**Automatic tensioner for an engine's accessory belt**

**Who and why**
- Car engine makers drive the alternator, coolant pump and air conditioning with one ribbed belt. It stretches with age and flutters at idle.
- They need a self-adjusting belt tensioner, with a smooth pulley that presses on the belt's back.

**Targets**
- Push on the belt in mid travel, friction left out: 400 to 600 N.
- Movement of the pulley's centre between its ends: at least 25 mm.
- Damping: the effort to lift the pulley is 20 to 45% above the mean of lifting and return.
- Belt change: one mechanic lifts the pulley with a 15 mm wrench, 300 mm long, and at most 150 N. A 6 mm service pin then holds it, leaving both hands free.
- Belt load on the pulley: 600 N in running peaks, 1,300 N when a snatch drives it to its end of travel.
- Play tilts the pulley by at most 0.5°.
- Life: 5,000 hours at an average pulley speed of 6,000 r/min.
- Mass with fasteners: at most 1 kg.

**Room and interfaces**
- Within 95 mm of the fixing bolt's axis in every position, and within 105 mm of the engine's face.
- Engine: a flat face with one M10 x 1.5 hole, 25 mm deep, and a 10 mm locating hole, 6 mm deep, 21 mm from it.
- Belt: six ribs, PK section, 21.4 mm wide. Its middle runs 76 mm from the engine's face and may wander 1 mm either way. Its back bends round 60 mm or more.

**Environment**
- −40 to 120 °C, with splash, road salt and dust.

**Making**
- 100,000 a year.
- The maker is a general engine-parts firm. It has forging, moulding, pressing, casting, sintering, machining, welding, heat treatment and coating in house or close by, and the usual catalogue suppliers.

**Design reasoning**

## What the belt asks of the pivot

The pulley must be pushed, moved 25 mm, damped and lifted by hand, 76 mm from the engine's face, on a single bolt. I compare the main choices at the brief's limits.

| Choice | Taken | Rejected, and why |
|---|---|---|
| Motion | Swinging arm on one round pivot | Straight slide. Centred below the belt, its guide lies about 43 mm from the belt line. A 60 mm guide carries 600 × 43/60 = 430 N at each end, on long ways open to grit |
| Spring wire | 6 × 5 mm, coiled on edge | Round wire of equal stiffness is 6.5 mm thick. Seven turns of it stand at least 8 × 6.5 = 52 mm high, and the cup has 47 mm |
| Damping | Shoe pressed by the spring's own end force | Friction disc at the pivot, 14 mm radius. Even 20% of 21.8 N·m at a coefficient of 0.20 takes 1,560 N of axial force |
| Pulley | Moulded in glass-filled nylon | Steel. A 2 mm rim alone weighs 84 g, against 15 g |

The arm is 51 mm long with a 70 mm pulley, so it reaches 51 + 35 = 86 mm. A 60 mm arm would use up the 95 mm and need 18% more torque for the same push. At 51 mm the pulley's edge stays 16 mm from the pivot axis, which leaves room for a socket on the mounting bolt. A swing of 35° moves the pulley's centre 2 × 51 × sin 17.5° = 30.7 mm.

## One coil that pushes, damps and seats the arm

The coil has seven turns at 39 mm mean diameter. Its rate is E·I/L = 206,000 × 87.5/858 = 21,000 N·mm/rad, or 0.366 N·m a degree. Wound 42° at assembly, it gives:

| Position | Torque | Push at the pulley |
|---|---|---|
| Free stop | 15.4 N·m | 302 N |
| Mid travel | 21.8 N·m | 427 N |
| Lift stop | 28.2 N·m | 553 N |

Stress at the lift stop is 28,200 × 3/87.5 × 1.114 for curvature = 1,080 MPa; I allow about 1,250.

The ends are plain and only push, and a push on the end opens the coil. That push is 21.8/0.0195 = 1,120 N in mid travel. It shoves the bottom turn sideways, a quarter turn from the end, against a 120° shoe that rubs inside the arm's cup. Friction therefore follows spring torque. At a coefficient of 0.20 the shoe gives at least 0.20 × 1,120 × 0.025 = 5.6 N·m, a quarter of the spring's torque.

A 1 mm steel band spreads the wire's thrust over the plastic. The wire's end clamps the band's heel on the base, so the damper has no lash.

The free coil is 9 mm longer than it sits. It presses the arm on a thrust washer under the pivot's flange, with an estimated 250 N.

## Keeping the bolt's clamp off the moving arm

The M10 mounting bolt passes through a steel tube, whose shoulder stands on the base's boss. At 40 N·m the clamp is 40/(0.2 × 0.010) = 20 kN, or 94 MPa on the boss. The arm is outside this path and turns freely on a dry bushing, 22 × 25 × 30 mm. Play of 0.11 mm at worst over 30 mm tilts it by 0.21°.

## Stops and the service pin

The arm's two stop faces stand about 59° apart where they work, outside the cup's wall. Between them stands a tang on the base, about 24° wide, which leaves 35°. They overlap by 8 mm in height. If the tang took the whole snatch, 1,300 × 0.051 = 66 N·m, it would see 2,070 N and about 56 MPa at its root.

At 34° of lift, holes in an ear on the arm and one on the base line up for the 6 mm pin. It holds 27.9/0.035 = 800 N, 28 MPa in shear.

The wrench goes on the pulley bolt and lifts in its tightening direction. The bolt is tightened to 55 N·m, above the 45 N·m that the brief allows the mechanic and the 44 N·m that lifting may take (145 N, see the check).

## Running the belt over the bearing

The bearing is a sealed 6203, centred on the belt line. Its 17 mm bore leaves 3.2 mm of aluminium round the bolt's clearance hole. At 600 N throughout, life is (9.5/0.6)³ = 3,970 million turns, or 11,000 hours at 6,000 r/min.

A steel shield covers the front seal. At the back, a ring on the arm overlaps a collar on the pulley by 4 mm.

## Pieces, materials and processes

At 100,000 a year, dies and moulds suit most of the shaped pieces.

| Piece | Material | Process, and what it asks |
|---|---|---|
| Base | Aluminium A380 | Die cast; rests and tang open along the pull; pads, pin and tube seat machined |
| Arm | Aluminium A380 | Die cast with draft and cored pockets; pivot bore and bearing post cut in one set-up, so they are parallel |
| Pivot tube | Steel C10C | Cold headed, pierced, turned, ground, nickel plated; thin tail for staking |
| Spring | Spring steel, chrome-silicon wire | Cold coiled, stress relieved, shot peened, zinc-flake coated; constant pitch |
| Shoe band | Steel DC01 | Stamped, bent, case hardened, coated; one thickness |
| Damping shoe | PA6 with PTFE | Moulded on the band; gated on an edge that touches nothing |
| Thrust washer | PA6 | Moulded; gated on its keys' ends |
| Pulley | PA6-GF30 | Moulded round the bearing's outer ring; thin ribs on a web; belt face skimmed true |
| Dust shield | Steel DC01 | Blanked, dished, then pierced |
| Both bolts | Steel 23MnB4 | Cold headed, thread rolled, hardened, coated |
| Bushing, bearing | Bought | Standard seats |

## Closing it over a wound spring

1. Stand the base in a fixture. Add the band with its shoe, then the spring.
2. Press the bushing into the arm and lay in the washer.
3. Hold the arm 8.3 mm above its seat, clear of the 8 mm tang. Wind it past its free stop and press it down.
4. Press the tube through the arm into the base and stake its tail.
5. Add the pulley with its bearing, the shield and the pulley bolt, with thread locker.
6. Swing the arm, record its torque and add the mounting bolt.

The spring is coiled to its free pitch: (53.2 − 5)/7.12 turns = 6.77 mm, not the fitted 5.6 mm.

## Check against the brief

| Target | Verdict |
|---|---|
| Push 400 to 600 N | To be tested: 427 N with the coil wound 42° for the wrench, and a spring 7% weak falls short. The wrench allows little on the strong side, so the spring maker must confirm a torque within −6 and +3%, or the coil must change |
| Movement 25 mm | Met: 30.7 mm |
| Damping 20 to 45% | To be tested: estimated 39% at a shoe friction of 0.20, too high above about 0.24, and about halved, at the 20% limit, if the PTFE brings it down to 0.10 |
| Wrench 150 N | To be tested: the spring alone needs 94 N, and friction brings it to an estimated 145 N at 0.20. Wound 50°, the coil would take 160 N, so it is wound 42°: 160 × 77/85 = 145 N. Above a friction of about 0.22, or with a spring 4% strong, it passes 150 N. This is with the wrench square to the arm. Laid back over the pivot, its lever is 300 − 51 = 249 mm and it takes 175 N, so the engine must leave room to hold it square or further out. Dry PA6 often runs higher, so the shoe is of a PTFE-filled grade, its friction to be tested |
| Service pin | Met: 6.2 mm holes for the 6 mm pin. Its 800 N puts 800/(6 × 4) = 33 MPa on the base's ear, and A380 yields at about 160 |
| 600 N running, 1,300 N snatch | To be tested: the tang's root is worked above, the whole arm is not |
| Tilt 0.5° | To be tested: the pivot's play gives 0.21°, and the ball bearing's own play adds to it |
| 5,000 hours | Bearing's fatigue life met by calculation; its grease, shoe wear and spring fatigue to be tested |
| Mass 1 kg | Met: 0.88 kg |
| Room 95 and 105 mm | Met: 86 and 93 mm |
| Engine's holes | Met: the bolt enters 19 mm, the pin 4.5 mm |
| Belt bend 60 mm | Met: 70 mm |
| Belt wander 1 mm | Not shown: the face is 25 mm wide, which leaves 24 mm between its chamfers for the 23.4 mm that the belt sweeps. That spares 0.3 mm a side, and the tolerances and play from engine to pulley have yet to be added up against it. A 24 mm face would miss by 0.2 mm a side |
| −40 to 120 °C, salt, dust | To be tested: heat ageing of the PA6 shoe and washer is the doubt |

**Weak spots still open**
- PA6 moulds thinly and runs dry, but its friction is this design's poorest number. The PTFE-filled grade for the shoe is the next thing to test.
- A pull beyond 55 N·m against the lift stop turns the pulley bolt further on. How much more the bolt and its aluminium thread can take must be worked out.
- If the belt pulls square to the arm, it needs under about 65° or over about 140° of wrap to pass the mounting bolt's hexagon. Each engine's belt route must be asked of its maker and checked; none is known yet. A wrap between the two needs another arm angle: the belt's edge runs about 4 mm over the arm's face, too low for any hexagon on this flange.

## An arm that can snap back

The stops have no buffer. An arm let go from the lift stop releases 21.8 × 0.61 = 13 J, less friction, and can crack the tang. It must be let back by the wrench. A wrench can slip, so the free stop needs a buffer and a tang that survive this blow, proved by letting the arm go.

That need is missed, and the model that follows has bare stops. To hold the blow to the 2,070 N of a snatch, a buffer must give at least 13/2,070 = 6 mm, which is 11° of swing at the tang. The travel can spare only 6.6°, as 25 mm takes 28.4° of the 35°. Where the rest of the room comes from, the buffer's material and the tang's size must be worked out before release.

design.py (build123d, millimetres) builds the pieces and their assembly, and ends with product, the parts list, where each made piece names the folder of its shop programs.

FILE: design.py
"""Automatic belt tensioner. Each piece has its axis along z, the pulley side up, and x along the arm."""
from math import cos, pi, radians, sin, tan
from types import SimpleNamespace as Sizes

from build123d import *


# Layout
ARM_LENGTH, ARM_ANGLE, PIVOT_HEIGHT = 51, 87, 37
FACE = 60  # from the engine to the arm's face
TRAVEL = 35  # from the free stop to the lift stop
DRAFT, CORE_DRAFT, RIB_DRAFT, RELIEF_DRAFT = 1, 1.5, 3, 15
WALL, RIB, FILLET, RIB_FILLET, CHAMFER, EDGE_BREAK = 3.5, 3, 1, 0.6, 0.5, 0.3
PLAY, KEY_PLAY, GAP = 0.2, 0.3, 0.8  # of a moulding in a cut seat; on a cast key; between cast faces that pass each other
GATE_ROOM = 0.8  # over a moulding's gate, whose vestige stands up to 0.5 proud

# Flange bolts, M10 x 1.5
BOLT_D, BOLT_PITCH, BOLT_HOLE, FLANGE_CONE = 10, 1.5, 10.5, 1.5
PULLEY_BOLT = Sizes(flats=15, corners=16.7, top=13.5, flange=23.5, edge=1.5, head=10, length=35, thread=25)
MOUNTING_BOLT = Sizes(flats=13, corners=14.8, top=14, flange=22.5, edge=2.3, head=10.8, length=80, thread=32)
PULLEY_BOLT_ANGLE, MOUNTING_BOLT_ANGLE = 52, 48

# Ball bearing 6203-2RS
BEARING_BORE, BEARING_D, BEARING_W = 17, 40, 12
INNER_RING_D, BEARING_SEAL_BORE, BEARING_SEAL_D, BEARING_SEAL_SINK = 24.4, 24.5, 32.6, 0.3

# Pulley, for the back of a 6PK belt
PULLEY_D, PULLEY_W, PULLEY_RIM = 70, 25, 2
BELT_CROWN = 0.1  # centres the belt
BELT_LINE = 16  # over the arm's face: the belt passes above the mounting bolt's flange
PULLEY_RIBS, PULLEY_RIB, RIB_SWEEP = 34, 0.9, 4
PULLEY_WEB, PULLEY_HUB_D, PULLEY_HUB_W, LIP_BORE, COLLAR_D = 2, 45, 15, 36, 44.4

# Dust shield
SHIELD_D, SHIELD_FLAT_D, DISH_D, DISH_FLOOR_D, DISH_DEPTH = 54.5, 48.5, 33, 27, 5
SHIELD_T, SHIELD_BEND, SHIELD_DROOP = 1, 3, 30

# Arm; depths are from its face
CUP_D, RECESS_D, NECK_ANGLE, EDGE_R, PARTING, BLEND = 57.5, 32, 24, 1.2, 1.5, 5
LUG_ANGLE, LUG_REACH, LUG_TIP, LUG_FLANK, LUG_CORNER, LUG_DEPTH = 163, 38.3, 11.5, 8, 4, 26
LUG_HOLE, LUG_HOLE_AT = 6.5, 33
ARROW_AT, ARROW_W, ARROW_H = 22.2, 2, 0.4
ARROW_TIP, ARROW_NECK, ARROW_TAIL = 106, 114, 131  # degrees
SPINE_W, SPINE_H, SPINE_FLANK = 10, 0.8, 60
NECK_W, NECK_DEPTH, END_D, BOSS_D = 34, 16, 44, 20
SHOULDER_D, POST_D, POST_H, GUARD_D, GUARD_H = 24, 16.99, 11.5, 38, 7.5
CUP_BORE, ROOF, HUB_D, HUB_BORE, HUB_BLEND = 51, 5.5, 30, 25, 3.5
KEY_W, KEY_REACH, KEY_H = 4, 15, 2.5
STOP_ANGLE = 28

# Base; heights are from the engine
BASE_D, TAB_ANGLE, TAB_REACH, TAB_W = 54.5, 89, 31, 3.5
LEDGE, SPIGOT_H, STOP_H = 4, 2.5, 8  # the plate's edge, and how far spigot and tang overlap the cup
SEAT_BOSS_D, SEAT_H, SEAT_D, STAKE_ROOM_D, STAKE_ROOM = 25, 18, 13, 18, 3
PAD_D, RING_BORE, BACK_RELIEF, RELIEF_ARC = 30, 44, 2.5, (22, 315)
PIN_D, PIN_H, PIN_AT, PIN_LEAD, PIN_CORE = 10, 4.5, 21, 1, 3.5
TANG_ROOT, TANG_REACH, EAR_REACH, EAR_SPAN = 30, 34, 37, 55

# Service lock: just short of the lift stop, a 6 mm pin passes through an ear on the cup's rim into one on the base
LOCK_AT, LOCK_HOLE, LOCK_REACH, LOCK_TIP, LOCK_H = 35, 6.2, 42.5, 13, 9
LOCK_ANGLE, LOCK_LIFT = 270, TRAVEL - 1

# Pivot
FLANGE_D, FLANGE_T, CROWN_D, CROWN_H, WASHER_T, WASHER_RIM = 29.5, 2.5, 24, 1, 1, 0.7
BUSH_BORE, BUSH_L, BUSH_GRIP = 22, 30, 0.05  # wrapped bush ISO 3547, 22 x 25 x 30, in an H7 bore
JOURNAL_D, SEAT_GRIP = 21.95, 0.02  # before plating, which adds 0.02 to each
JOURNAL_LEAD, STAKE_D, STAKE_T = 1, 16, 1.2

# Spring and damper
WIRE_W, WIRE_H, WIRE_R = 6, 5, 0.6  # rectangular wire, coiled on edge
COIL_D, TURNS, PITCH = 39, 7, 5.6
PRELOAD = 42  # degrees that the coil is wound open: 15 N m on the free stop, 22 in mid travel, 28 on the lift stop
# The free coil is so much longer than it sits: its end lies full on the butt while the arm is wound above the tang
SQUEEZE = STOP_H + 1  # it presses the arm on the thrust washer with 250 N
WIRE_ANGLE, WIRE_LIFT = 165, 4  # the middle of the wire's lower end, over the floor
RESTS = (30, 150, 270)  # degrees along the wire from each end
REST_START = 18  # the arm's rests stand clear of the hub, so that they take none of its bending
REST_REACH, BUTT_REACH, BUTT_W, THRUST_SPAN = 21, 23, 8, 30
SHOE_SPAN, SHOE_H, PEGS, PEG_D = 120, 14, 4, 5
BAND_T, BAND_BEND, BAND_TAIL = 1, 0.5, 2
BAND_NECK, BAND_END = 10, 90 + SHOE_SPAN / 2  # the band's arc, in degrees from the wire's end

RIM = LEDGE + GAP
FLOOR = RIM + SPIGOT_H
CUP_DEPTH = FACE - RIM
HUB_DEPTH = FACE - SEAT_H - GAP
RECESS_DEPTH = FLANGE_T + WASHER_T
SHOULDER = BELT_LINE - BEARING_W / 2
POST_TOP = SHOULDER + POST_H
COIL_INSIDE, COIL_OUTSIDE = (COIL_D - WIRE_W) / 2, (COIL_D + WIRE_W) / 2
HEEL_FOOT, HEEL_TOP = FILLET, WIRE_LIFT + WIRE_H / 2
WIRE_START = FLOOR + WIRE_LIFT
END_ANGLE, WIRE_END = WIRE_ANGLE + 360 * TURNS, WIRE_START + PITCH * TURNS


def polar(radius, angle):
    return radius * cos(radians(angle)), radius * sin(radians(angle))


def lean(height, angle):
    return height * tan(radians(angle))


def cup_bore(height):
    """The radius of the arm's friction wall at a height over the engine."""
    return CUP_BORE / 2 - lean(height - RIM, CORE_DRAFT)


def rest_rise(along):
    """How far a rest, so many degrees from the wire's end, stands beyond the middle of that end."""
    return PITCH * (along / 360 - RIB / 2 / (2 * pi * COIL_INSIDE)) - WIRE_H / 2


def section(*corners, x=0):
    """A half section to revolve about the upright at x: corners are (radius, z) or (radius, z, fillet)."""
    with BuildSketch(Plane.XZ.shift_origin((x, 0, 0))) as half:
        Polygon(*[c[:2] for c in corners], align=None)
        for c in corners:
            if len(c) == 3:
                fillet(half.vertices().sort_by_distance(c[:2])[0], c[2])
    return half.sketch


def spoke(angle, inner, outer, width, side=Align.CENTER):
    """The plan of a radial rib, on the ray at that angle or to one side of it."""
    with BuildSketch() as plan:
        with PolarLocations(inner, 1, angle):
            Rectangle(outer - inner, width, align=(Align.MIN, side))
    return plan.sketch


def sector(inner, outer, start, end):
    with BuildSketch() as plan:
        with BuildLine():
            arcs = [CenterArc((0, 0), r, start, end - start) for r in (inner, outer)]
            for t in (0, 1):
                Line(arcs[0] @ t, arcs[1] @ t)
        make_face()
    return plan.sketch


def drafted(plan, root, tip, angle, true_at=None):
    """The plan extruded from the height root to tip, narrowing by the draft; it has its size at true_at, or at the root."""
    way = (0, 0, 1 if tip > root else -1)
    with BuildPart() as prism:
        extrude(Pos(Z=root) * plan, abs(tip - root), dir=way)
        sides = prism.faces().filter_by(Plane.XY, reverse=True)
        draft(sides, Plane((0, 0, root if true_at is None else true_at), z_dir=way), angle)
    return prism.part


def keyway():
    """A slot across the recess, for the thrust washer's keys"""
    with BuildSketch() as plan:
        RectangleRounded(2 * KEY_REACH, KEY_W, FILLET)
    return drafted(plan.sketch, 0, -RECESS_DEPTH - KEY_H, RIB_DRAFT, -RECESS_DEPTH)


def lug_plan(body_d, angle, reach, width, blend):
    """A round body with a lug, which has that width at its tip."""
    tip, length = polar(reach, angle), reach - COIL_OUTSIDE
    with BuildSketch() as plan:
        Circle(body_d / 2)
        with Locations(tip):
            Trapezoid(width + 2 * lean(length, LUG_FLANK), length, 90 - LUG_FLANK,
                      rotation=angle - 90, align=(Align.CENTER, Align.MAX))
        fillet(plan.vertices().sort_by_distance(tip)[2:4], blend)
        fillet(plan.vertices().sort_by_distance(tip)[:2], LUG_CORNER)
    return plan.sketch


def neck_plan():
    with BuildSketch() as plan:
        Rectangle(ARM_LENGTH, NECK_W, align=(Align.MIN, Align.CENTER))
        with Locations((ARM_LENGTH, 0)):
            Circle(END_D / 2)
        fillet(plan.vertices().filter_by_position(Axis.X, CUP_D / 2, ARM_LENGTH), 2 * FILLET)
    return plan.sketch


def wing_plan():
    """The cup, with wings that run off it along its tangents."""
    x, y = polar(CUP_D / 2, 90 - NECK_ANGLE)
    with BuildSketch() as plan:
        Circle(CUP_D / 2)
        Polygon((x, -y), (x + lean(y, 90 - NECK_ANGLE), 0), (x, y), align=None)
    return plan.sketch


def cup_plan():
    """Behind the neck, the wings end in two radial stop faces, outside the cup's unbroken wall"""
    with BuildSketch() as plan:
        add(wing_plan())
        add(sector(CUP_D / 2, 2 * ARM_LENGTH, -STOP_ANGLE, STOP_ANGLE), mode=Mode.SUBTRACT)
        fillet([corner for corner in plan.vertices() if corner.X > abs(corner.Y) > 1], EDGE_R)
    return plan.sketch


def lock_ear(mode=Mode.INTERSECT):
    """The arm's lock ear, under a pad that draws towards the face; with Mode.SUBTRACT, the room in front of it"""
    top = LOCK_H - CUP_DEPTH
    with BuildPart() as ear:
        add(drafted(lug_plan(CUP_D, LOCK_ANGLE, LOCK_REACH, LOCK_TIP, FILLET), -PARTING, -CUP_DEPTH, DRAFT))
        revolve(section((0, -FACE), (CUP_D, -FACE), (CUP_D, top), (CUP_D / 2 + lean(-PARTING - top, DRAFT), top, FILLET),
                        (CUP_D / 2, -PARTING), (0, -PARTING)), mode=mode)
    return ear.part


def back_relief():
    """The hollow between the mounting pads; it leaves the plate solid at pin and tang"""
    with BuildSketch() as plan:
        add(sector(PAD_D / 2, RING_BORE / 2, *RELIEF_ARC))
        fillet(plan.vertices(), 2 * FILLET)
    with BuildPart() as relief:
        add(drafted(plan.sketch, -1, BACK_RELIEF, RELIEF_DRAFT, 0))
        fillet(relief.edges().group_by(Axis.Z)[-1], FILLET)
    return relief.part


def arm_spring_seat():
    """Rests for the top coil, the pad that takes its side thrust, and the butt for the wire's end"""
    root, wall, end = 1 - ROOF, CUP_BORE / 2, WIRE_END - FACE
    quarter, start = end - PITCH / 4, END_ANGLE - 90 - THRUST_SPAN / 2
    yield drafted(sector(COIL_OUTSIDE, wall, start, start + THRUST_SPAN), root, quarter - WIRE_H / 2, DRAFT, quarter + WIRE_H / 3)
    for along in RESTS:
        top = end - rest_rise(along)
        yield drafted(spoke(END_ANGLE - along, REST_START, wall, RIB), root, top, RIB_DRAFT, top)
    yield drafted(spoke(END_ANGLE, HUB_BORE / 2, wall, BUTT_W, Align.MIN), root, end - WIRE_H / 2 + KEY_PLAY, DRAFT, end + WIRE_H / 3)


def base_spring_seat():
    """Rests for the bottom coil, and the butt on which the wire's end clamps the heel of the shoe's band"""
    boss = SEAT_BOSS_D / 2 - 2
    for along in RESTS:
        top = WIRE_START + rest_rise(along)
        yield drafted(spoke(WIRE_ANGLE + along, boss, REST_REACH, RIB), RIM, top, RIB_DRAFT, top)
    with BuildSketch() as butt:
        add(Pos(polar(BAND_T, WIRE_ANGLE - 90)) * spoke(WIRE_ANGLE, SEAT_D / 2, CUP_D / 2, BUTT_W, Align.MAX))
        Circle(BUTT_REACH, mode=Mode.INTERSECT)
    yield drafted(butt.sketch, RIM, FLOOR + HEEL_TOP - KEY_PLAY, DRAFT, FLOOR + HEEL_FOOT)


def make_arm():
    post_axis = Axis((ARM_LENGTH, 0, 0), (0, 0, 1))
    neck, lug = wing_plan() + neck_plan(), lug_plan(CUP_D, LUG_ANGLE, LUG_REACH, LUG_TIP, BLEND)
    with BuildSketch() as pockets:
        Rectangle(ARM_LENGTH, NECK_W - 2 * WALL, align=(Align.MIN, Align.CENTER))
        Circle(CUP_D / 2, mode=Mode.SUBTRACT)
        with Locations((ARM_LENGTH, 0)):
            Circle(END_D / 2 - WALL)
            Circle(BOSS_D / 2, mode=Mode.SUBTRACT)
            Rectangle(2 * ARM_LENGTH, RIB, mode=Mode.SUBTRACT)
            Rectangle(RIB, END_D, mode=Mode.SUBTRACT)
        fillet(pockets.vertices(), 2 * FILLET)
    with BuildSketch() as arrow:
        add(sector(ARROW_AT - ARROW_W / 2, ARROW_AT + ARROW_W / 2, ARROW_NECK, ARROW_TAIL))
        Polygon(polar(ARROW_AT, ARROW_TIP), polar(ARROW_AT + ARROW_W, ARROW_NECK),
                polar(ARROW_AT - ARROW_W, ARROW_NECK), align=None)
    with BuildPart() as arm:
        # Cup, lug, neck and face, drafted both ways from the parting line
        for plan, depth in ((cup_plan(), CUP_DEPTH), (lug, LUG_DEPTH), (neck, NECK_DEPTH)):
            add(drafted(plan, -PARTING, -depth, DRAFT))
        add(lock_ear())
        add(drafted(neck + lug, -PARTING, 0, RIB_DRAFT))
        fillet(arm.edges().group_by(Axis.Z)[-1], EDGE_R)
        # Pockets behind the neck
        add([drafted(pocket, -NECK_DEPTH, -WALL, RIB_DRAFT) for pocket in pockets.faces()], mode=Mode.SUBTRACT)
        fillet(arm.edges(Select.LAST).group_by(Axis.Z)[-1], FILLET)
        # Spring room round the pivot hub
        hub_root = HUB_D / 2 + lean(HUB_DEPTH - ROOF, DRAFT)
        revolve(section((0, -CUP_DEPTH), (CUP_BORE / 2, -CUP_DEPTH), (cup_bore(FACE - ROOF), -ROOF, FILLET),
                        (hub_root, -ROOF, HUB_BLEND), (HUB_D / 2, -HUB_DEPTH, FILLET), (0, -HUB_DEPTH)), mode=Mode.SUBTRACT)
        for rib in arm_spring_seat():
            add(rib)
            fillet(arm.edges(Select.NEW), RIB_FILLET)
        # Lift arrow and spine
        add(drafted(arrow.sketch, 0, ARROW_H, RELIEF_DRAFT))
        add(drafted(spoke(0, 0, ARM_LENGTH - (GUARD_D - RIB) / 2, SPINE_W), 0, SPINE_H, SPINE_FLANK))
        # Post for the 6203 bearing, tapped M10, in a ring that guards the bearing's rear seal
        guard, slope = GUARD_D / 2, lean(GUARD_H, RIB_DRAFT)
        revolve(section((0, -PARTING), (guard + FILLET, -PARTING), (guard + FILLET, 0), (guard, 0, RIB_FILLET),
                        (guard - slope, GUARD_H, CHAMFER), (guard - RIB + slope, GUARD_H, CHAMFER),
                        (guard - RIB, 0, FILLET), (SHOULDER_D / 2 + slope, 0, FILLET),
                        (SHOULDER_D / 2, SHOULDER), (POST_D / 2, SHOULDER), (POST_D / 2, POST_TOP - CHAMFER),
                        (POST_D / 2 - CHAMFER, POST_TOP), (0, POST_TOP), x=ARM_LENGTH), post_axis)
        revolve(section((0, -NECK_DEPTH), (BOLT_D / 2, -NECK_DEPTH), (BOLT_D / 2, SHOULDER - PLAY),
                        (BOLT_HOLE / 2, SHOULDER), (BOLT_HOLE / 2, POST_TOP), (0, POST_TOP), x=ARM_LENGTH),
                post_axis, mode=Mode.SUBTRACT)
        # Recess and pivot bore
        bore, edge = HUB_BORE / 2, RECESS_D / 2
        revolve(section((0, -FACE), (bore, -FACE), (bore, -RECESS_DEPTH - CHAMFER), (bore + CHAMFER, -RECESS_DEPTH),
                        (edge, -RECESS_DEPTH), (edge, -CHAMFER), (edge + CHAMFER + SPINE_H, SPINE_H), (0, SPINE_H)),
                mode=Mode.SUBTRACT)
        add(keyway(), mode=Mode.SUBTRACT)
        # The lug's hole takes the peg of the fixture that winds the arm
        with Locations(polar(LUG_HOLE_AT, LUG_ANGLE)):
            CounterSinkHole(LUG_HOLE / 2, LUG_HOLE / 2 + EDGE_BREAK, counter_sink_angle=90)
        with Locations(polar(LOCK_AT, LOCK_ANGLE)):
            Hole(LOCK_HOLE / 2)
    return arm.part


def make_base():
    taper, spigot = lean(CUP_DEPTH - PARTING, DRAFT), Circle(CUP_BORE / 2 - GAP)
    with BuildSketch() as plan:
        Circle(BASE_D / 2)
        add(spoke(TAB_ANGLE, 0, TAB_REACH, TAB_W))
        add(sector(COIL_OUTSIDE, EAR_REACH, (-TRAVEL - EAR_SPAN) / 2, (EAR_SPAN - TRAVEL) / 2))
        fillet([corner for corner in plan.vertices() if round(corner.Y, 2)], RIB_FILLET)
        add(lug_plan(BASE_D, LOCK_ANGLE - LOCK_LIFT, LOCK_REACH - taper, LOCK_TIP, BLEND))
    with BuildSketch() as tang:
        add(sector(TANG_ROOT, TANG_REACH, -STOP_ANGLE, STOP_ANGLE - TRAVEL))
        offset(amount=taper)
    with BuildPart() as base:
        # Plate with the position tab and two ears
        add(drafted(plan.sketch, 0, LEDGE, RIB_DRAFT))
        with Locations(polar(LOCK_AT, LOCK_ANGLE - LOCK_LIFT)):
            Hole(LOCK_HOLE / 2)
        # The spigot makes a dust labyrinth inside the cup; the tang stands outside it, between the arm's stops
        add(drafted(spigot, LEDGE - 1, FLOOR, DRAFT, RIM))
        fillet(base.edges(Select.NEW), RIB_FILLET)
        add(drafted(tang.sketch, LEDGE - 1, RIM + STOP_H, DRAFT, RIM))
        fillet(base.edges(Select.NEW), RIB_FILLET)
        # Boss for the tube, and spring seat
        foot = SEAT_BOSS_D / 2 + lean(SEAT_H - FLOOR, RIB_DRAFT)
        revolve(section((0, RIM), (COIL_D / 2, FLOOR), (foot, FLOOR, FILLET), (SEAT_BOSS_D / 2, SEAT_H), (0, SEAT_H)))
        for rib in base_spring_seat():
            add(rib)
            fillet(base.edges(Select.NEW), RIB_FILLET)
        # Mounting pads, and the pin that locates the base and takes its torque to the engine
        add(back_relief(), mode=Mode.SUBTRACT)
        pin, core, pin_axis = PIN_D / 2, PIN_CORE / 2, Axis((PIN_AT, 0, 0), (0, 0, 1))
        revolve(section((0, -PIN_H), (pin - PIN_LEAD, -PIN_H), (pin, PIN_LEAD - PIN_H), (pin, 1), (0, 1), x=PIN_AT), pin_axis)
        fillet(base.edges(Select.NEW), CHAMFER)
        revolve(section((0, -PIN_H), (core, -PIN_H), (core - lean(PIN_H + LEDGE, RIB_DRAFT), LEDGE, FILLET), (0, LEDGE), x=PIN_AT),
                pin_axis, mode=Mode.SUBTRACT)
        # Seat of the pivot tube, and room for its staked tail
        revolve(section((0, 0), (STAKE_ROOM_D / 2, 0), (STAKE_ROOM_D / 2, STAKE_ROOM, CHAMFER), (SEAT_D / 2, STAKE_ROOM),
                        (SEAT_D / 2, SEAT_H - EDGE_BREAK), (SEAT_D / 2 + EDGE_BREAK, SEAT_H), (0, SEAT_H)), mode=Mode.SUBTRACT)
    return base.part


def make_pivot_tube():
    """Its flange retains the arm; its shoulder carries the mounting bolt's clamp force to the base."""
    seat, shoulder, tail = (SEAT_D + SEAT_GRIP) / 2, SEAT_H - FACE, STAKE_ROOM - FACE
    with BuildPart() as tube:
        revolve(section((0, tail), (seat, tail), (seat, shoulder), (JOURNAL_D / 2 - EDGE_BREAK, shoulder),
                        (JOURNAL_D / 2, shoulder + JOURNAL_LEAD), (JOURNAL_D / 2, -FLANGE_T), (FLANGE_D / 2, -FLANGE_T),
                        (FLANGE_D / 2, 0), (FLANGE_D / 2 - CHAMFER, CHAMFER), (CROWN_D / 2, CROWN_H), (0, CROWN_H)))
        with Locations((0, 0, CROWN_H)):
            CounterSinkHole(BOLT_HOLE / 2, BOLT_HOLE / 2 + CHAMFER, counter_sink_angle=90)
        # The tail as it is rolled over behind the base
        revolve(section((BOLT_HOLE / 2, tail), (BOLT_HOLE / 2, tail - STAKE_T, FILLET),
                        (STAKE_D / 2, tail - STAKE_T, CHAMFER), (STAKE_D / 2, tail)))
    return tube.part


def make_bushing():
    """Steel-backed and lined with PTFE; it runs dry"""
    with BuildPart() as bushing:
        Cylinder((HUB_BORE + BUSH_GRIP) / 2, BUSH_L, align=(Align.CENTER, Align.CENTER, Align.MIN))
        Hole(BUSH_BORE / 2)
        chamfer(bushing.edges().filter_by(GeomType.CIRCLE), EDGE_BREAK)
    return bushing.part

def make_thrust_washer():
    """Its rim fills the gap round the tube's flange."""
    bore, outside, top = BUSH_BORE / 2 + PLAY, (RECESS_D - PLAY) / 2, RECESS_DEPTH - CHAMFER
    with BuildSketch() as key:
        add(spoke(0, HUB_BORE / 2 + PLAY, KEY_REACH - KEY_PLAY, KEY_W - KEY_PLAY))
        fillet(key.vertices(), RIB_FILLET)
    with BuildPart() as washer:
        revolve(section((bore, 0), (outside, 0), (outside, top), (outside - WASHER_RIM, top),
                        (outside - WASHER_RIM, WASHER_T, EDGE_BREAK), (bore, WASHER_T)))
        # The keys' ends take the gates, and stop short of the keyway's floor
        add([drafted(Rot(Z=angle) * key.sketch, 0, GATE_ROOM - KEY_H, RIB_DRAFT) for angle in (0, 180)])
    return washer.part

def make_spring():
    """A right-hand coil with plain ends, which the load opens"""
    with BuildPart() as spring:
        with BuildLine():
            coil = Helix(PITCH, TURNS * PITCH, COIL_D / 2)
        with BuildSketch(Plane.XZ.shift_origin(coil @ 0)):
            RectangleRounded(WIRE_W, WIRE_H, WIRE_R)
        sweep(is_frenet=True)
        # The ends' outer edges are broken, to clear the bend of the band's heel
        with Locations((COIL_OUTSIDE, 0, 0), (*polar(COIL_OUTSIDE, 360 * TURNS), TURNS * PITCH)):
            Box(CHAMFER, CHAMFER, PITCH, rotation=(0, 0, 45), mode=Mode.SUBTRACT)
    return spring.part


def pegs():
    """They key the shoe in the holes of its band"""
    step = SHOE_SPAN / PEGS
    with BuildPart() as keys:
        with Locations((0, 0, SHOE_H / 2)), PolarLocations(COIL_OUTSIDE, PEGS, 90 - (SHOE_SPAN - step) / 2, SHOE_SPAN):
            Cylinder(PEG_D / 2, 3 * BAND_T, rotation=(0, 90, 0))
        Hole(COIL_OUTSIDE)
    return keys.part


def make_shoe_band():
    """The shoe's steel back spreads the coil's thrust; the wire's end clamps its heel, so the damper has no lash"""
    corner = COIL_OUTSIDE / cos(radians(BAND_NECK))
    neck = sector(COIL_INSIDE - 1, CUP_D / 2, -BAND_NECK, BAND_NECK)
    with BuildPart() as band:
        with BuildSketch():
            with BuildLine():
                FilletPolyline((COIL_INSIDE, 0), (corner, 0), polar(COIL_OUTSIDE, BAND_NECK), radius=BAND_BEND)
                arc = CenterArc((0, 0), COIL_OUTSIDE, BAND_NECK, BAND_END - BAND_NECK)
                PolarLine(arc @ 1, BAND_TAIL, BAND_END + 90)
                offset(amount=BAND_T, side=Side.RIGHT)
            make_face()
        extrude(amount=SHOE_H)
        extrude(neck, HEEL_FOOT, dir=(0, 0, 1), mode=Mode.SUBTRACT)
        extrude(Pos(Z=HEEL_TOP) * neck, SHOE_H, dir=(0, 0, 1), mode=Mode.SUBTRACT)
        add(pegs(), mode=Mode.SUBTRACT)
    return band.part


def make_damping_shoe():
    """A lining moulded on the band, which the coil presses on the arm's wall a quarter turn from the wire's end"""
    back, start = COIL_OUTSIDE + BAND_T, 90 - SHOE_SPAN / 2
    with BuildPart() as shoe:
        # The lower edge takes the gate, and stops short of the floor on which the band stands
        revolve(Rot(Z=start) * section((back, GATE_ROOM), (cup_bore(FLOOR + GATE_ROOM), GATE_ROOM),
                                       (cup_bore(FLOOR + SHOE_H), SHOE_H, RIB_FILLET), (back, SHOE_H)), revolution_arc=SHOE_SPAN)
        for end in (start, start + SHOE_SPAN):
            add(drafted(spoke(end, 0, CUP_D, FILLET), SHOE_H, 0, DRAFT, 0), mode=Mode.SUBTRACT)
        add(pegs())
    return shoe.part


def make_pulley():
    half, hub, web, outside = PULLEY_W / 2, PULLEY_HUB_W / 2, PULLEY_WEB / 2, PULLEY_D / 2
    inside, step = outside - PULLEY_RIM, 360 / PULLEY_RIBS
    with BuildSketch() as plan:
        add(sector(PULLEY_HUB_D / 2, inside - PLAY, 0, step))
        add([spoke(angle, 0, outside, PULLEY_RIB) for angle in (0, step)], mode=Mode.SUBTRACT)
        fillet(plan.vertices(), FILLET)
    with BuildPart() as pocket:
        add(drafted(plan.sketch, half, web, DRAFT))
        fillet(pocket.edges().group_by(Axis.Z)[0], RIB_FILLET)
    with BuildPart() as pulley:
        # The hub's lips hold the 6203 bearing
        revolve(section((BEARING_D / 2, 0), (outside, 0), (outside - BELT_CROWN, half - CHAMFER),
                        (outside - BELT_CROWN - CHAMFER, half), (inside + lean(half - hub, CORE_DRAFT), half, EDGE_BREAK),
                        (inside, hub, RIB_SWEEP), (LIP_BORE / 2, hub), (LIP_BORE / 2, BEARING_W / 2),
                        (BEARING_D / 2, BEARING_W / 2)))
        # Pockets leave the ribs and the web
        with PolarLocations(0, PULLEY_RIBS):
            add(pocket.part, mode=Mode.SUBTRACT)
        mirror(about=Plane.XY)
        # A collar behind the hub takes the gates, and overlaps the arm's guard ring
        slope = lean(half - hub, CORE_DRAFT)
        revolve(section((LIP_BORE / 2, 1 - hub), (LIP_BORE / 2, -hub), (BEARING_D / 2, -hub, RIB_FILLET),
                        (BEARING_D / 2 + slope, -half), (COLLAR_D / 2 - slope, -half), (COLLAR_D / 2, 1 - hub)))
    return pulley.part


def make_dust_shield(diameter=SHIELD_D, hole=BOLT_HOLE):
    rim = (diameter / 2, DISH_DEPTH - lean((diameter - SHIELD_FLAT_D) / 2, SHIELD_DROOP))
    with BuildPart() as shield:
        with BuildSketch(Plane.XZ):
            with BuildLine():
                FilletPolyline((hole / 2, 0), (DISH_FLOOR_D / 2, 0), (DISH_D / 2, DISH_DEPTH),
                               (SHIELD_FLAT_D / 2, DISH_DEPTH), rim, radius=SHIELD_BEND)
                offset(amount=SHIELD_T, side=Side.LEFT)
            make_face()
            Rectangle(diameter, diameter, mode=Mode.INTERSECT)
        revolve()
    return shield.part


def head_corners(size):
    """The half section of a flanged head, from its bearing face up to the axis."""
    flange, corner, top = size.flange / 2, size.corners / 2, size.top / 2
    return [(flange - EDGE_BREAK, 0), (flange, EDGE_BREAK), (flange, size.edge), (corner, size.edge + FLANGE_CONE),
            (corner, size.head - lean(corner - top, 30)), (top, size.head), (0, size.head)]


def flange_bolt(size):
    shank = BOLT_D / 2
    with BuildPart() as bolt:
        revolve(section((0, -size.length), (shank - 1, -size.length), (shank, 1 - size.length), (shank, 0, EDGE_BREAK),
                        *head_corners(size)))
        with BuildSketch(Plane.XY.offset(size.edge + FLANGE_CONE)):
            Circle(size.flange / 2)
            RegularPolygon(size.flats / 2, 6, major_radius=False, mode=Mode.SUBTRACT)
        extrude(amount=size.head, mode=Mode.SUBTRACT)
    return bolt.part


def make_pulley_bolt():
    return flange_bolt(PULLEY_BOLT)


def make_mounting_bolt():
    """Its flange is wider and thicker than a standard bolt's with this hexagon; it is tightened to 40 N m (20 kN)."""
    return flange_bolt(MOUNTING_BOLT)


def make_inner_ring():
    """The fixed part of the 6203 bearing"""
    with BuildPart() as ring:
        Cylinder(INNER_RING_D / 2, BEARING_W, align=(Align.CENTER, Align.CENTER, Align.MIN))
        Hole(BEARING_BORE / 2)
    return ring.part


def make_outer_ring():
    """The turning part of the 6203 bearing, with its seals"""
    with BuildPart() as ring:
        Cylinder(BEARING_D / 2, BEARING_W, align=(Align.CENTER, Align.CENTER, Align.MIN))
        with Locations((0, 0, 0), (0, 0, BEARING_W)):
            Cylinder(BEARING_SEAL_D / 2, 2 * BEARING_SEAL_SINK, mode=Mode.SUBTRACT)
        Hole(BEARING_SEAL_BORE / 2)
    return ring.part


if __name__ == "__main__":
    face = Location((0, 0, PIVOT_HEIGHT), (90, 0, ARM_ANGLE))
    engine = face * Pos(Z=-FACE)
    post = face * Pos(X=ARM_LENGTH)
    assembly = Compound(children=[
        engine * make_base(),  # Base-1
        engine * Location((0, 0, FLOOR), WIRE_ANGLE) * make_shoe_band(),  # Shoe band-1
        engine * Location((0, 0, FLOOR), WIRE_ANGLE) * make_damping_shoe(),  # Damping shoe-1
        engine * Location((0, 0, WIRE_START), WIRE_ANGLE) * make_spring(),  # Spring-1
        face * make_arm(),  # Arm-1
        face * Pos(Z=CHAMFER - HUB_DEPTH) * make_bushing(),  # Bushing-1
        face * Pos(Z=-RECESS_DEPTH) * make_thrust_washer(),  # Thrust washer-1
        face * make_pivot_tube(),  # Pivot tube-1
        face * Location((0, 0, CROWN_H), MOUNTING_BOLT_ANGLE) * make_mounting_bolt(),  # Mounting bolt-1
        post * Pos(Z=SHOULDER) * make_inner_ring(),  # Inner ring-1
        post * Pos(Z=SHOULDER) * make_outer_ring(),  # Outer ring-1
        post * Pos(Z=BELT_LINE) * make_pulley(),  # Pulley-1
        post * Pos(Z=SHOULDER + BEARING_W) * make_dust_shield(),  # Dust shield-1
        post * Location((0, 0, SHOULDER + BEARING_W + SHIELD_T), PULLEY_BOLT_ANGLE) * make_pulley_bolt(),  # Pulley bolt-1
    ])

    def at(frame, *point):
        return list((frame * Pos(*point)).position)

    def thread(male, start, end, x=0):
        return [{"male": male, "d": BOLT_D, "pitch": BOLT_PITCH, "from": [x, 0, start], "to": [x, 0, end]}]

    def put(way, *copies):
        return [{"put": [copy], "from": way, "travel": 2 * FACE} for copy in copies]

    front, back = [0, -1, 0], [0, 1, 0]
    in_engine = MOUNTING_BOLT.length - CROWN_H - FACE
    belt_x, belt_z = polar(1, ARM_ANGLE - 90)
    product = {
        "name": "Automatic belt tensioner",
        "yearly": 100000,
        "part_of": "car engine",
        "stands": False,
        "mounted": ["Base-1"],
        "pieces": {
            "Base": {"folder": "base", "material": "aluminium A380", "finish": "cast aluminium"},
            "Arm": {"folder": "arm", "material": "aluminium A380", "finish": "cast aluminium",
                    "threads": thread(False, SHOULDER, -NECK_DEPTH, ARM_LENGTH)},
            "Pivot tube": {"folder": "pivot_tube", "material": "cold-heading steel C10C", "finish": "nickel", "set": True},
            "Bushing": {"bought": "wrapped bush ISO 3547 22 x 25 x 30, PTFE lined", "material": "steel", "finish": "steel", "grams": 26},
            "Shoe band": {"folder": "shoe_band", "material": "steel DC01", "finish": "zinc steel"},
            "Thrust washer": {"folder": "thrust_washer", "material": "PA6", "finish": "black plastic"},
            "Damping shoe": {"folder": "damping_shoe", "material": "PA6 with PTFE", "finish": "white plastic"},
            # Chrome-silicon wire
            "Spring": {"folder": "spring", "material": "spring steel", "finish": "zinc steel"},
            "Pulley": {"folder": "pulley", "material": "PA6-GF30", "finish": "black plastic"},
            "Dust shield": {"folder": "dust_shield", "material": "steel DC01", "finish": "zinc steel"},
            "Pulley bolt": {"folder": "pulley_bolt", "material": "bolt steel 23MnB4", "finish": "blackened steel",
                            "threads": thread(True, PULLEY_BOLT.thread - PULLEY_BOLT.length, -PULLEY_BOLT.length)},
            "Mounting bolt": {"folder": "mounting_bolt", "material": "bolt steel 23MnB4", "finish": "zinc steel",
                              "threads": thread(True, MOUNTING_BOLT.thread - MOUNTING_BOLT.length, -MOUNTING_BOLT.length)},
            "Inner ring": {"bought": "BEARING 6203"},
            "Outer ring": {"bought": "BEARING 6203"},
        },
        "bodies": {
            "base": ["Base-1", "Shoe band-1", "Damping shoe-1", "Spring-1", "Pivot tube-1"],
            "mounting bolt": ["Mounting bolt-1"],
            "arm": ["Arm-1", "Bushing-1", "Thrust washer-1", "Inner ring-1", "Dust shield-1", "Pulley bolt-1"],
            "pulley": ["Pulley-1", "Outer ring-1"],
        },
        "joins": [["Pivot tube-1", "Base-1", "press"], ["Pivot tube-1", "Base-1", "stake"], ["Bushing-1", "Arm-1", "press"],
                  ["Damping shoe-1", "Shoe band-1", "overmould"], ["Pulley-1", "Outer ring-1", "overmould"],
                  ["Pulley bolt-1", "Arm-1", "glue"]],  # screwed in on thread locker
        "joints": [
            {"name": "lift", "type": "hinge", "on": "base", "moves": "arm", "at": at(face, 0, 0, 0), "axis": back,
             "range": [0, TRAVEL]},
            {"name": "run", "type": "hinge", "on": "arm", "moves": "pulley", "at": at(post, 0, 0, BELT_LINE), "axis": front},
            {"name": "unbolt", "type": "screw", "on": "base", "moves": "mounting bolt", "at": at(engine, 0, 0, 0), "axis": front,
             "pitch": BOLT_PITCH, "range": [0, 360 * in_engine / BOLT_PITCH], "hosted": True, "comes_out": True},
        ],
        "stops": [{"joint": "lift", "at": end, "between": ["Arm-1", "Base-1"]} for end in (0, TRAVEL)],
        "springs": [{"copy": "Spring-1", "from": ["base", at(engine, *polar(COIL_D / 2, WIRE_ANGLE), WIRE_START)],
                     "to": ["arm", at(engine, *polar(COIL_D / 2, END_ANGLE), WIRE_END)]}],
        "order": [
            {"put": ["Base-1"]},
            # Shoe and pulley are moulded on to their inserts, not pushed on
            {"group": "damper", "steps": [{"put": ["Shoe band-1"]}, *put(front, "Damping shoe-1")]},
            *put(front, "@damper", "Spring-1"),
            {"group": "bushed arm", "steps": [{"put": ["Arm-1"]}, *put(front, "Bushing-1", "Thrust washer-1")]},
            # The arm is wound to its free stop before its wings drop over the tang, and the tube is staked once it is in
            *put(front, "@bushed arm", "Pivot tube-1"),
            {"group": "idler", "steps": [{"put": ["Inner ring-1", "Outer ring-1"]}, *put(front, "Pulley-1")]},
            *put(front, "@idler", "Dust shield-1", "Pulley bolt-1", "Mounting bolt-1"),
        ],
        "show": [
            {"move": {"lift": TRAVEL}, "seconds": 1.5},
            {"move": {"lift": TRAVEL / 2}, "seconds": 0.8},
            *[{"move": {"run": 360 * turn, "lift": TRAVEL / 2 + flutter}, "seconds": 1, "steady": True}
              for turn, flutter in enumerate((4, -4, 0), 1)],
            {"move": {"lift": 0}, "seconds": 0.8},
        ],
        "carries": [{"on": ["Pulley-1"], "newtons": 600, "way": [belt_x, 0, belt_z]}],
        "spec": {
            "grams": 880,
            "mates": [["Mounting bolt-1", "M10"]],
            "work": [{"drive": "lift", "by": "spring", "out": "lift", "travel": TRAVEL}],
            "loads": [{"joint": "lift", "newton_metres": 75}],  # the lift stop's proof load, put on the pulley as by a snatching belt
        },
    }
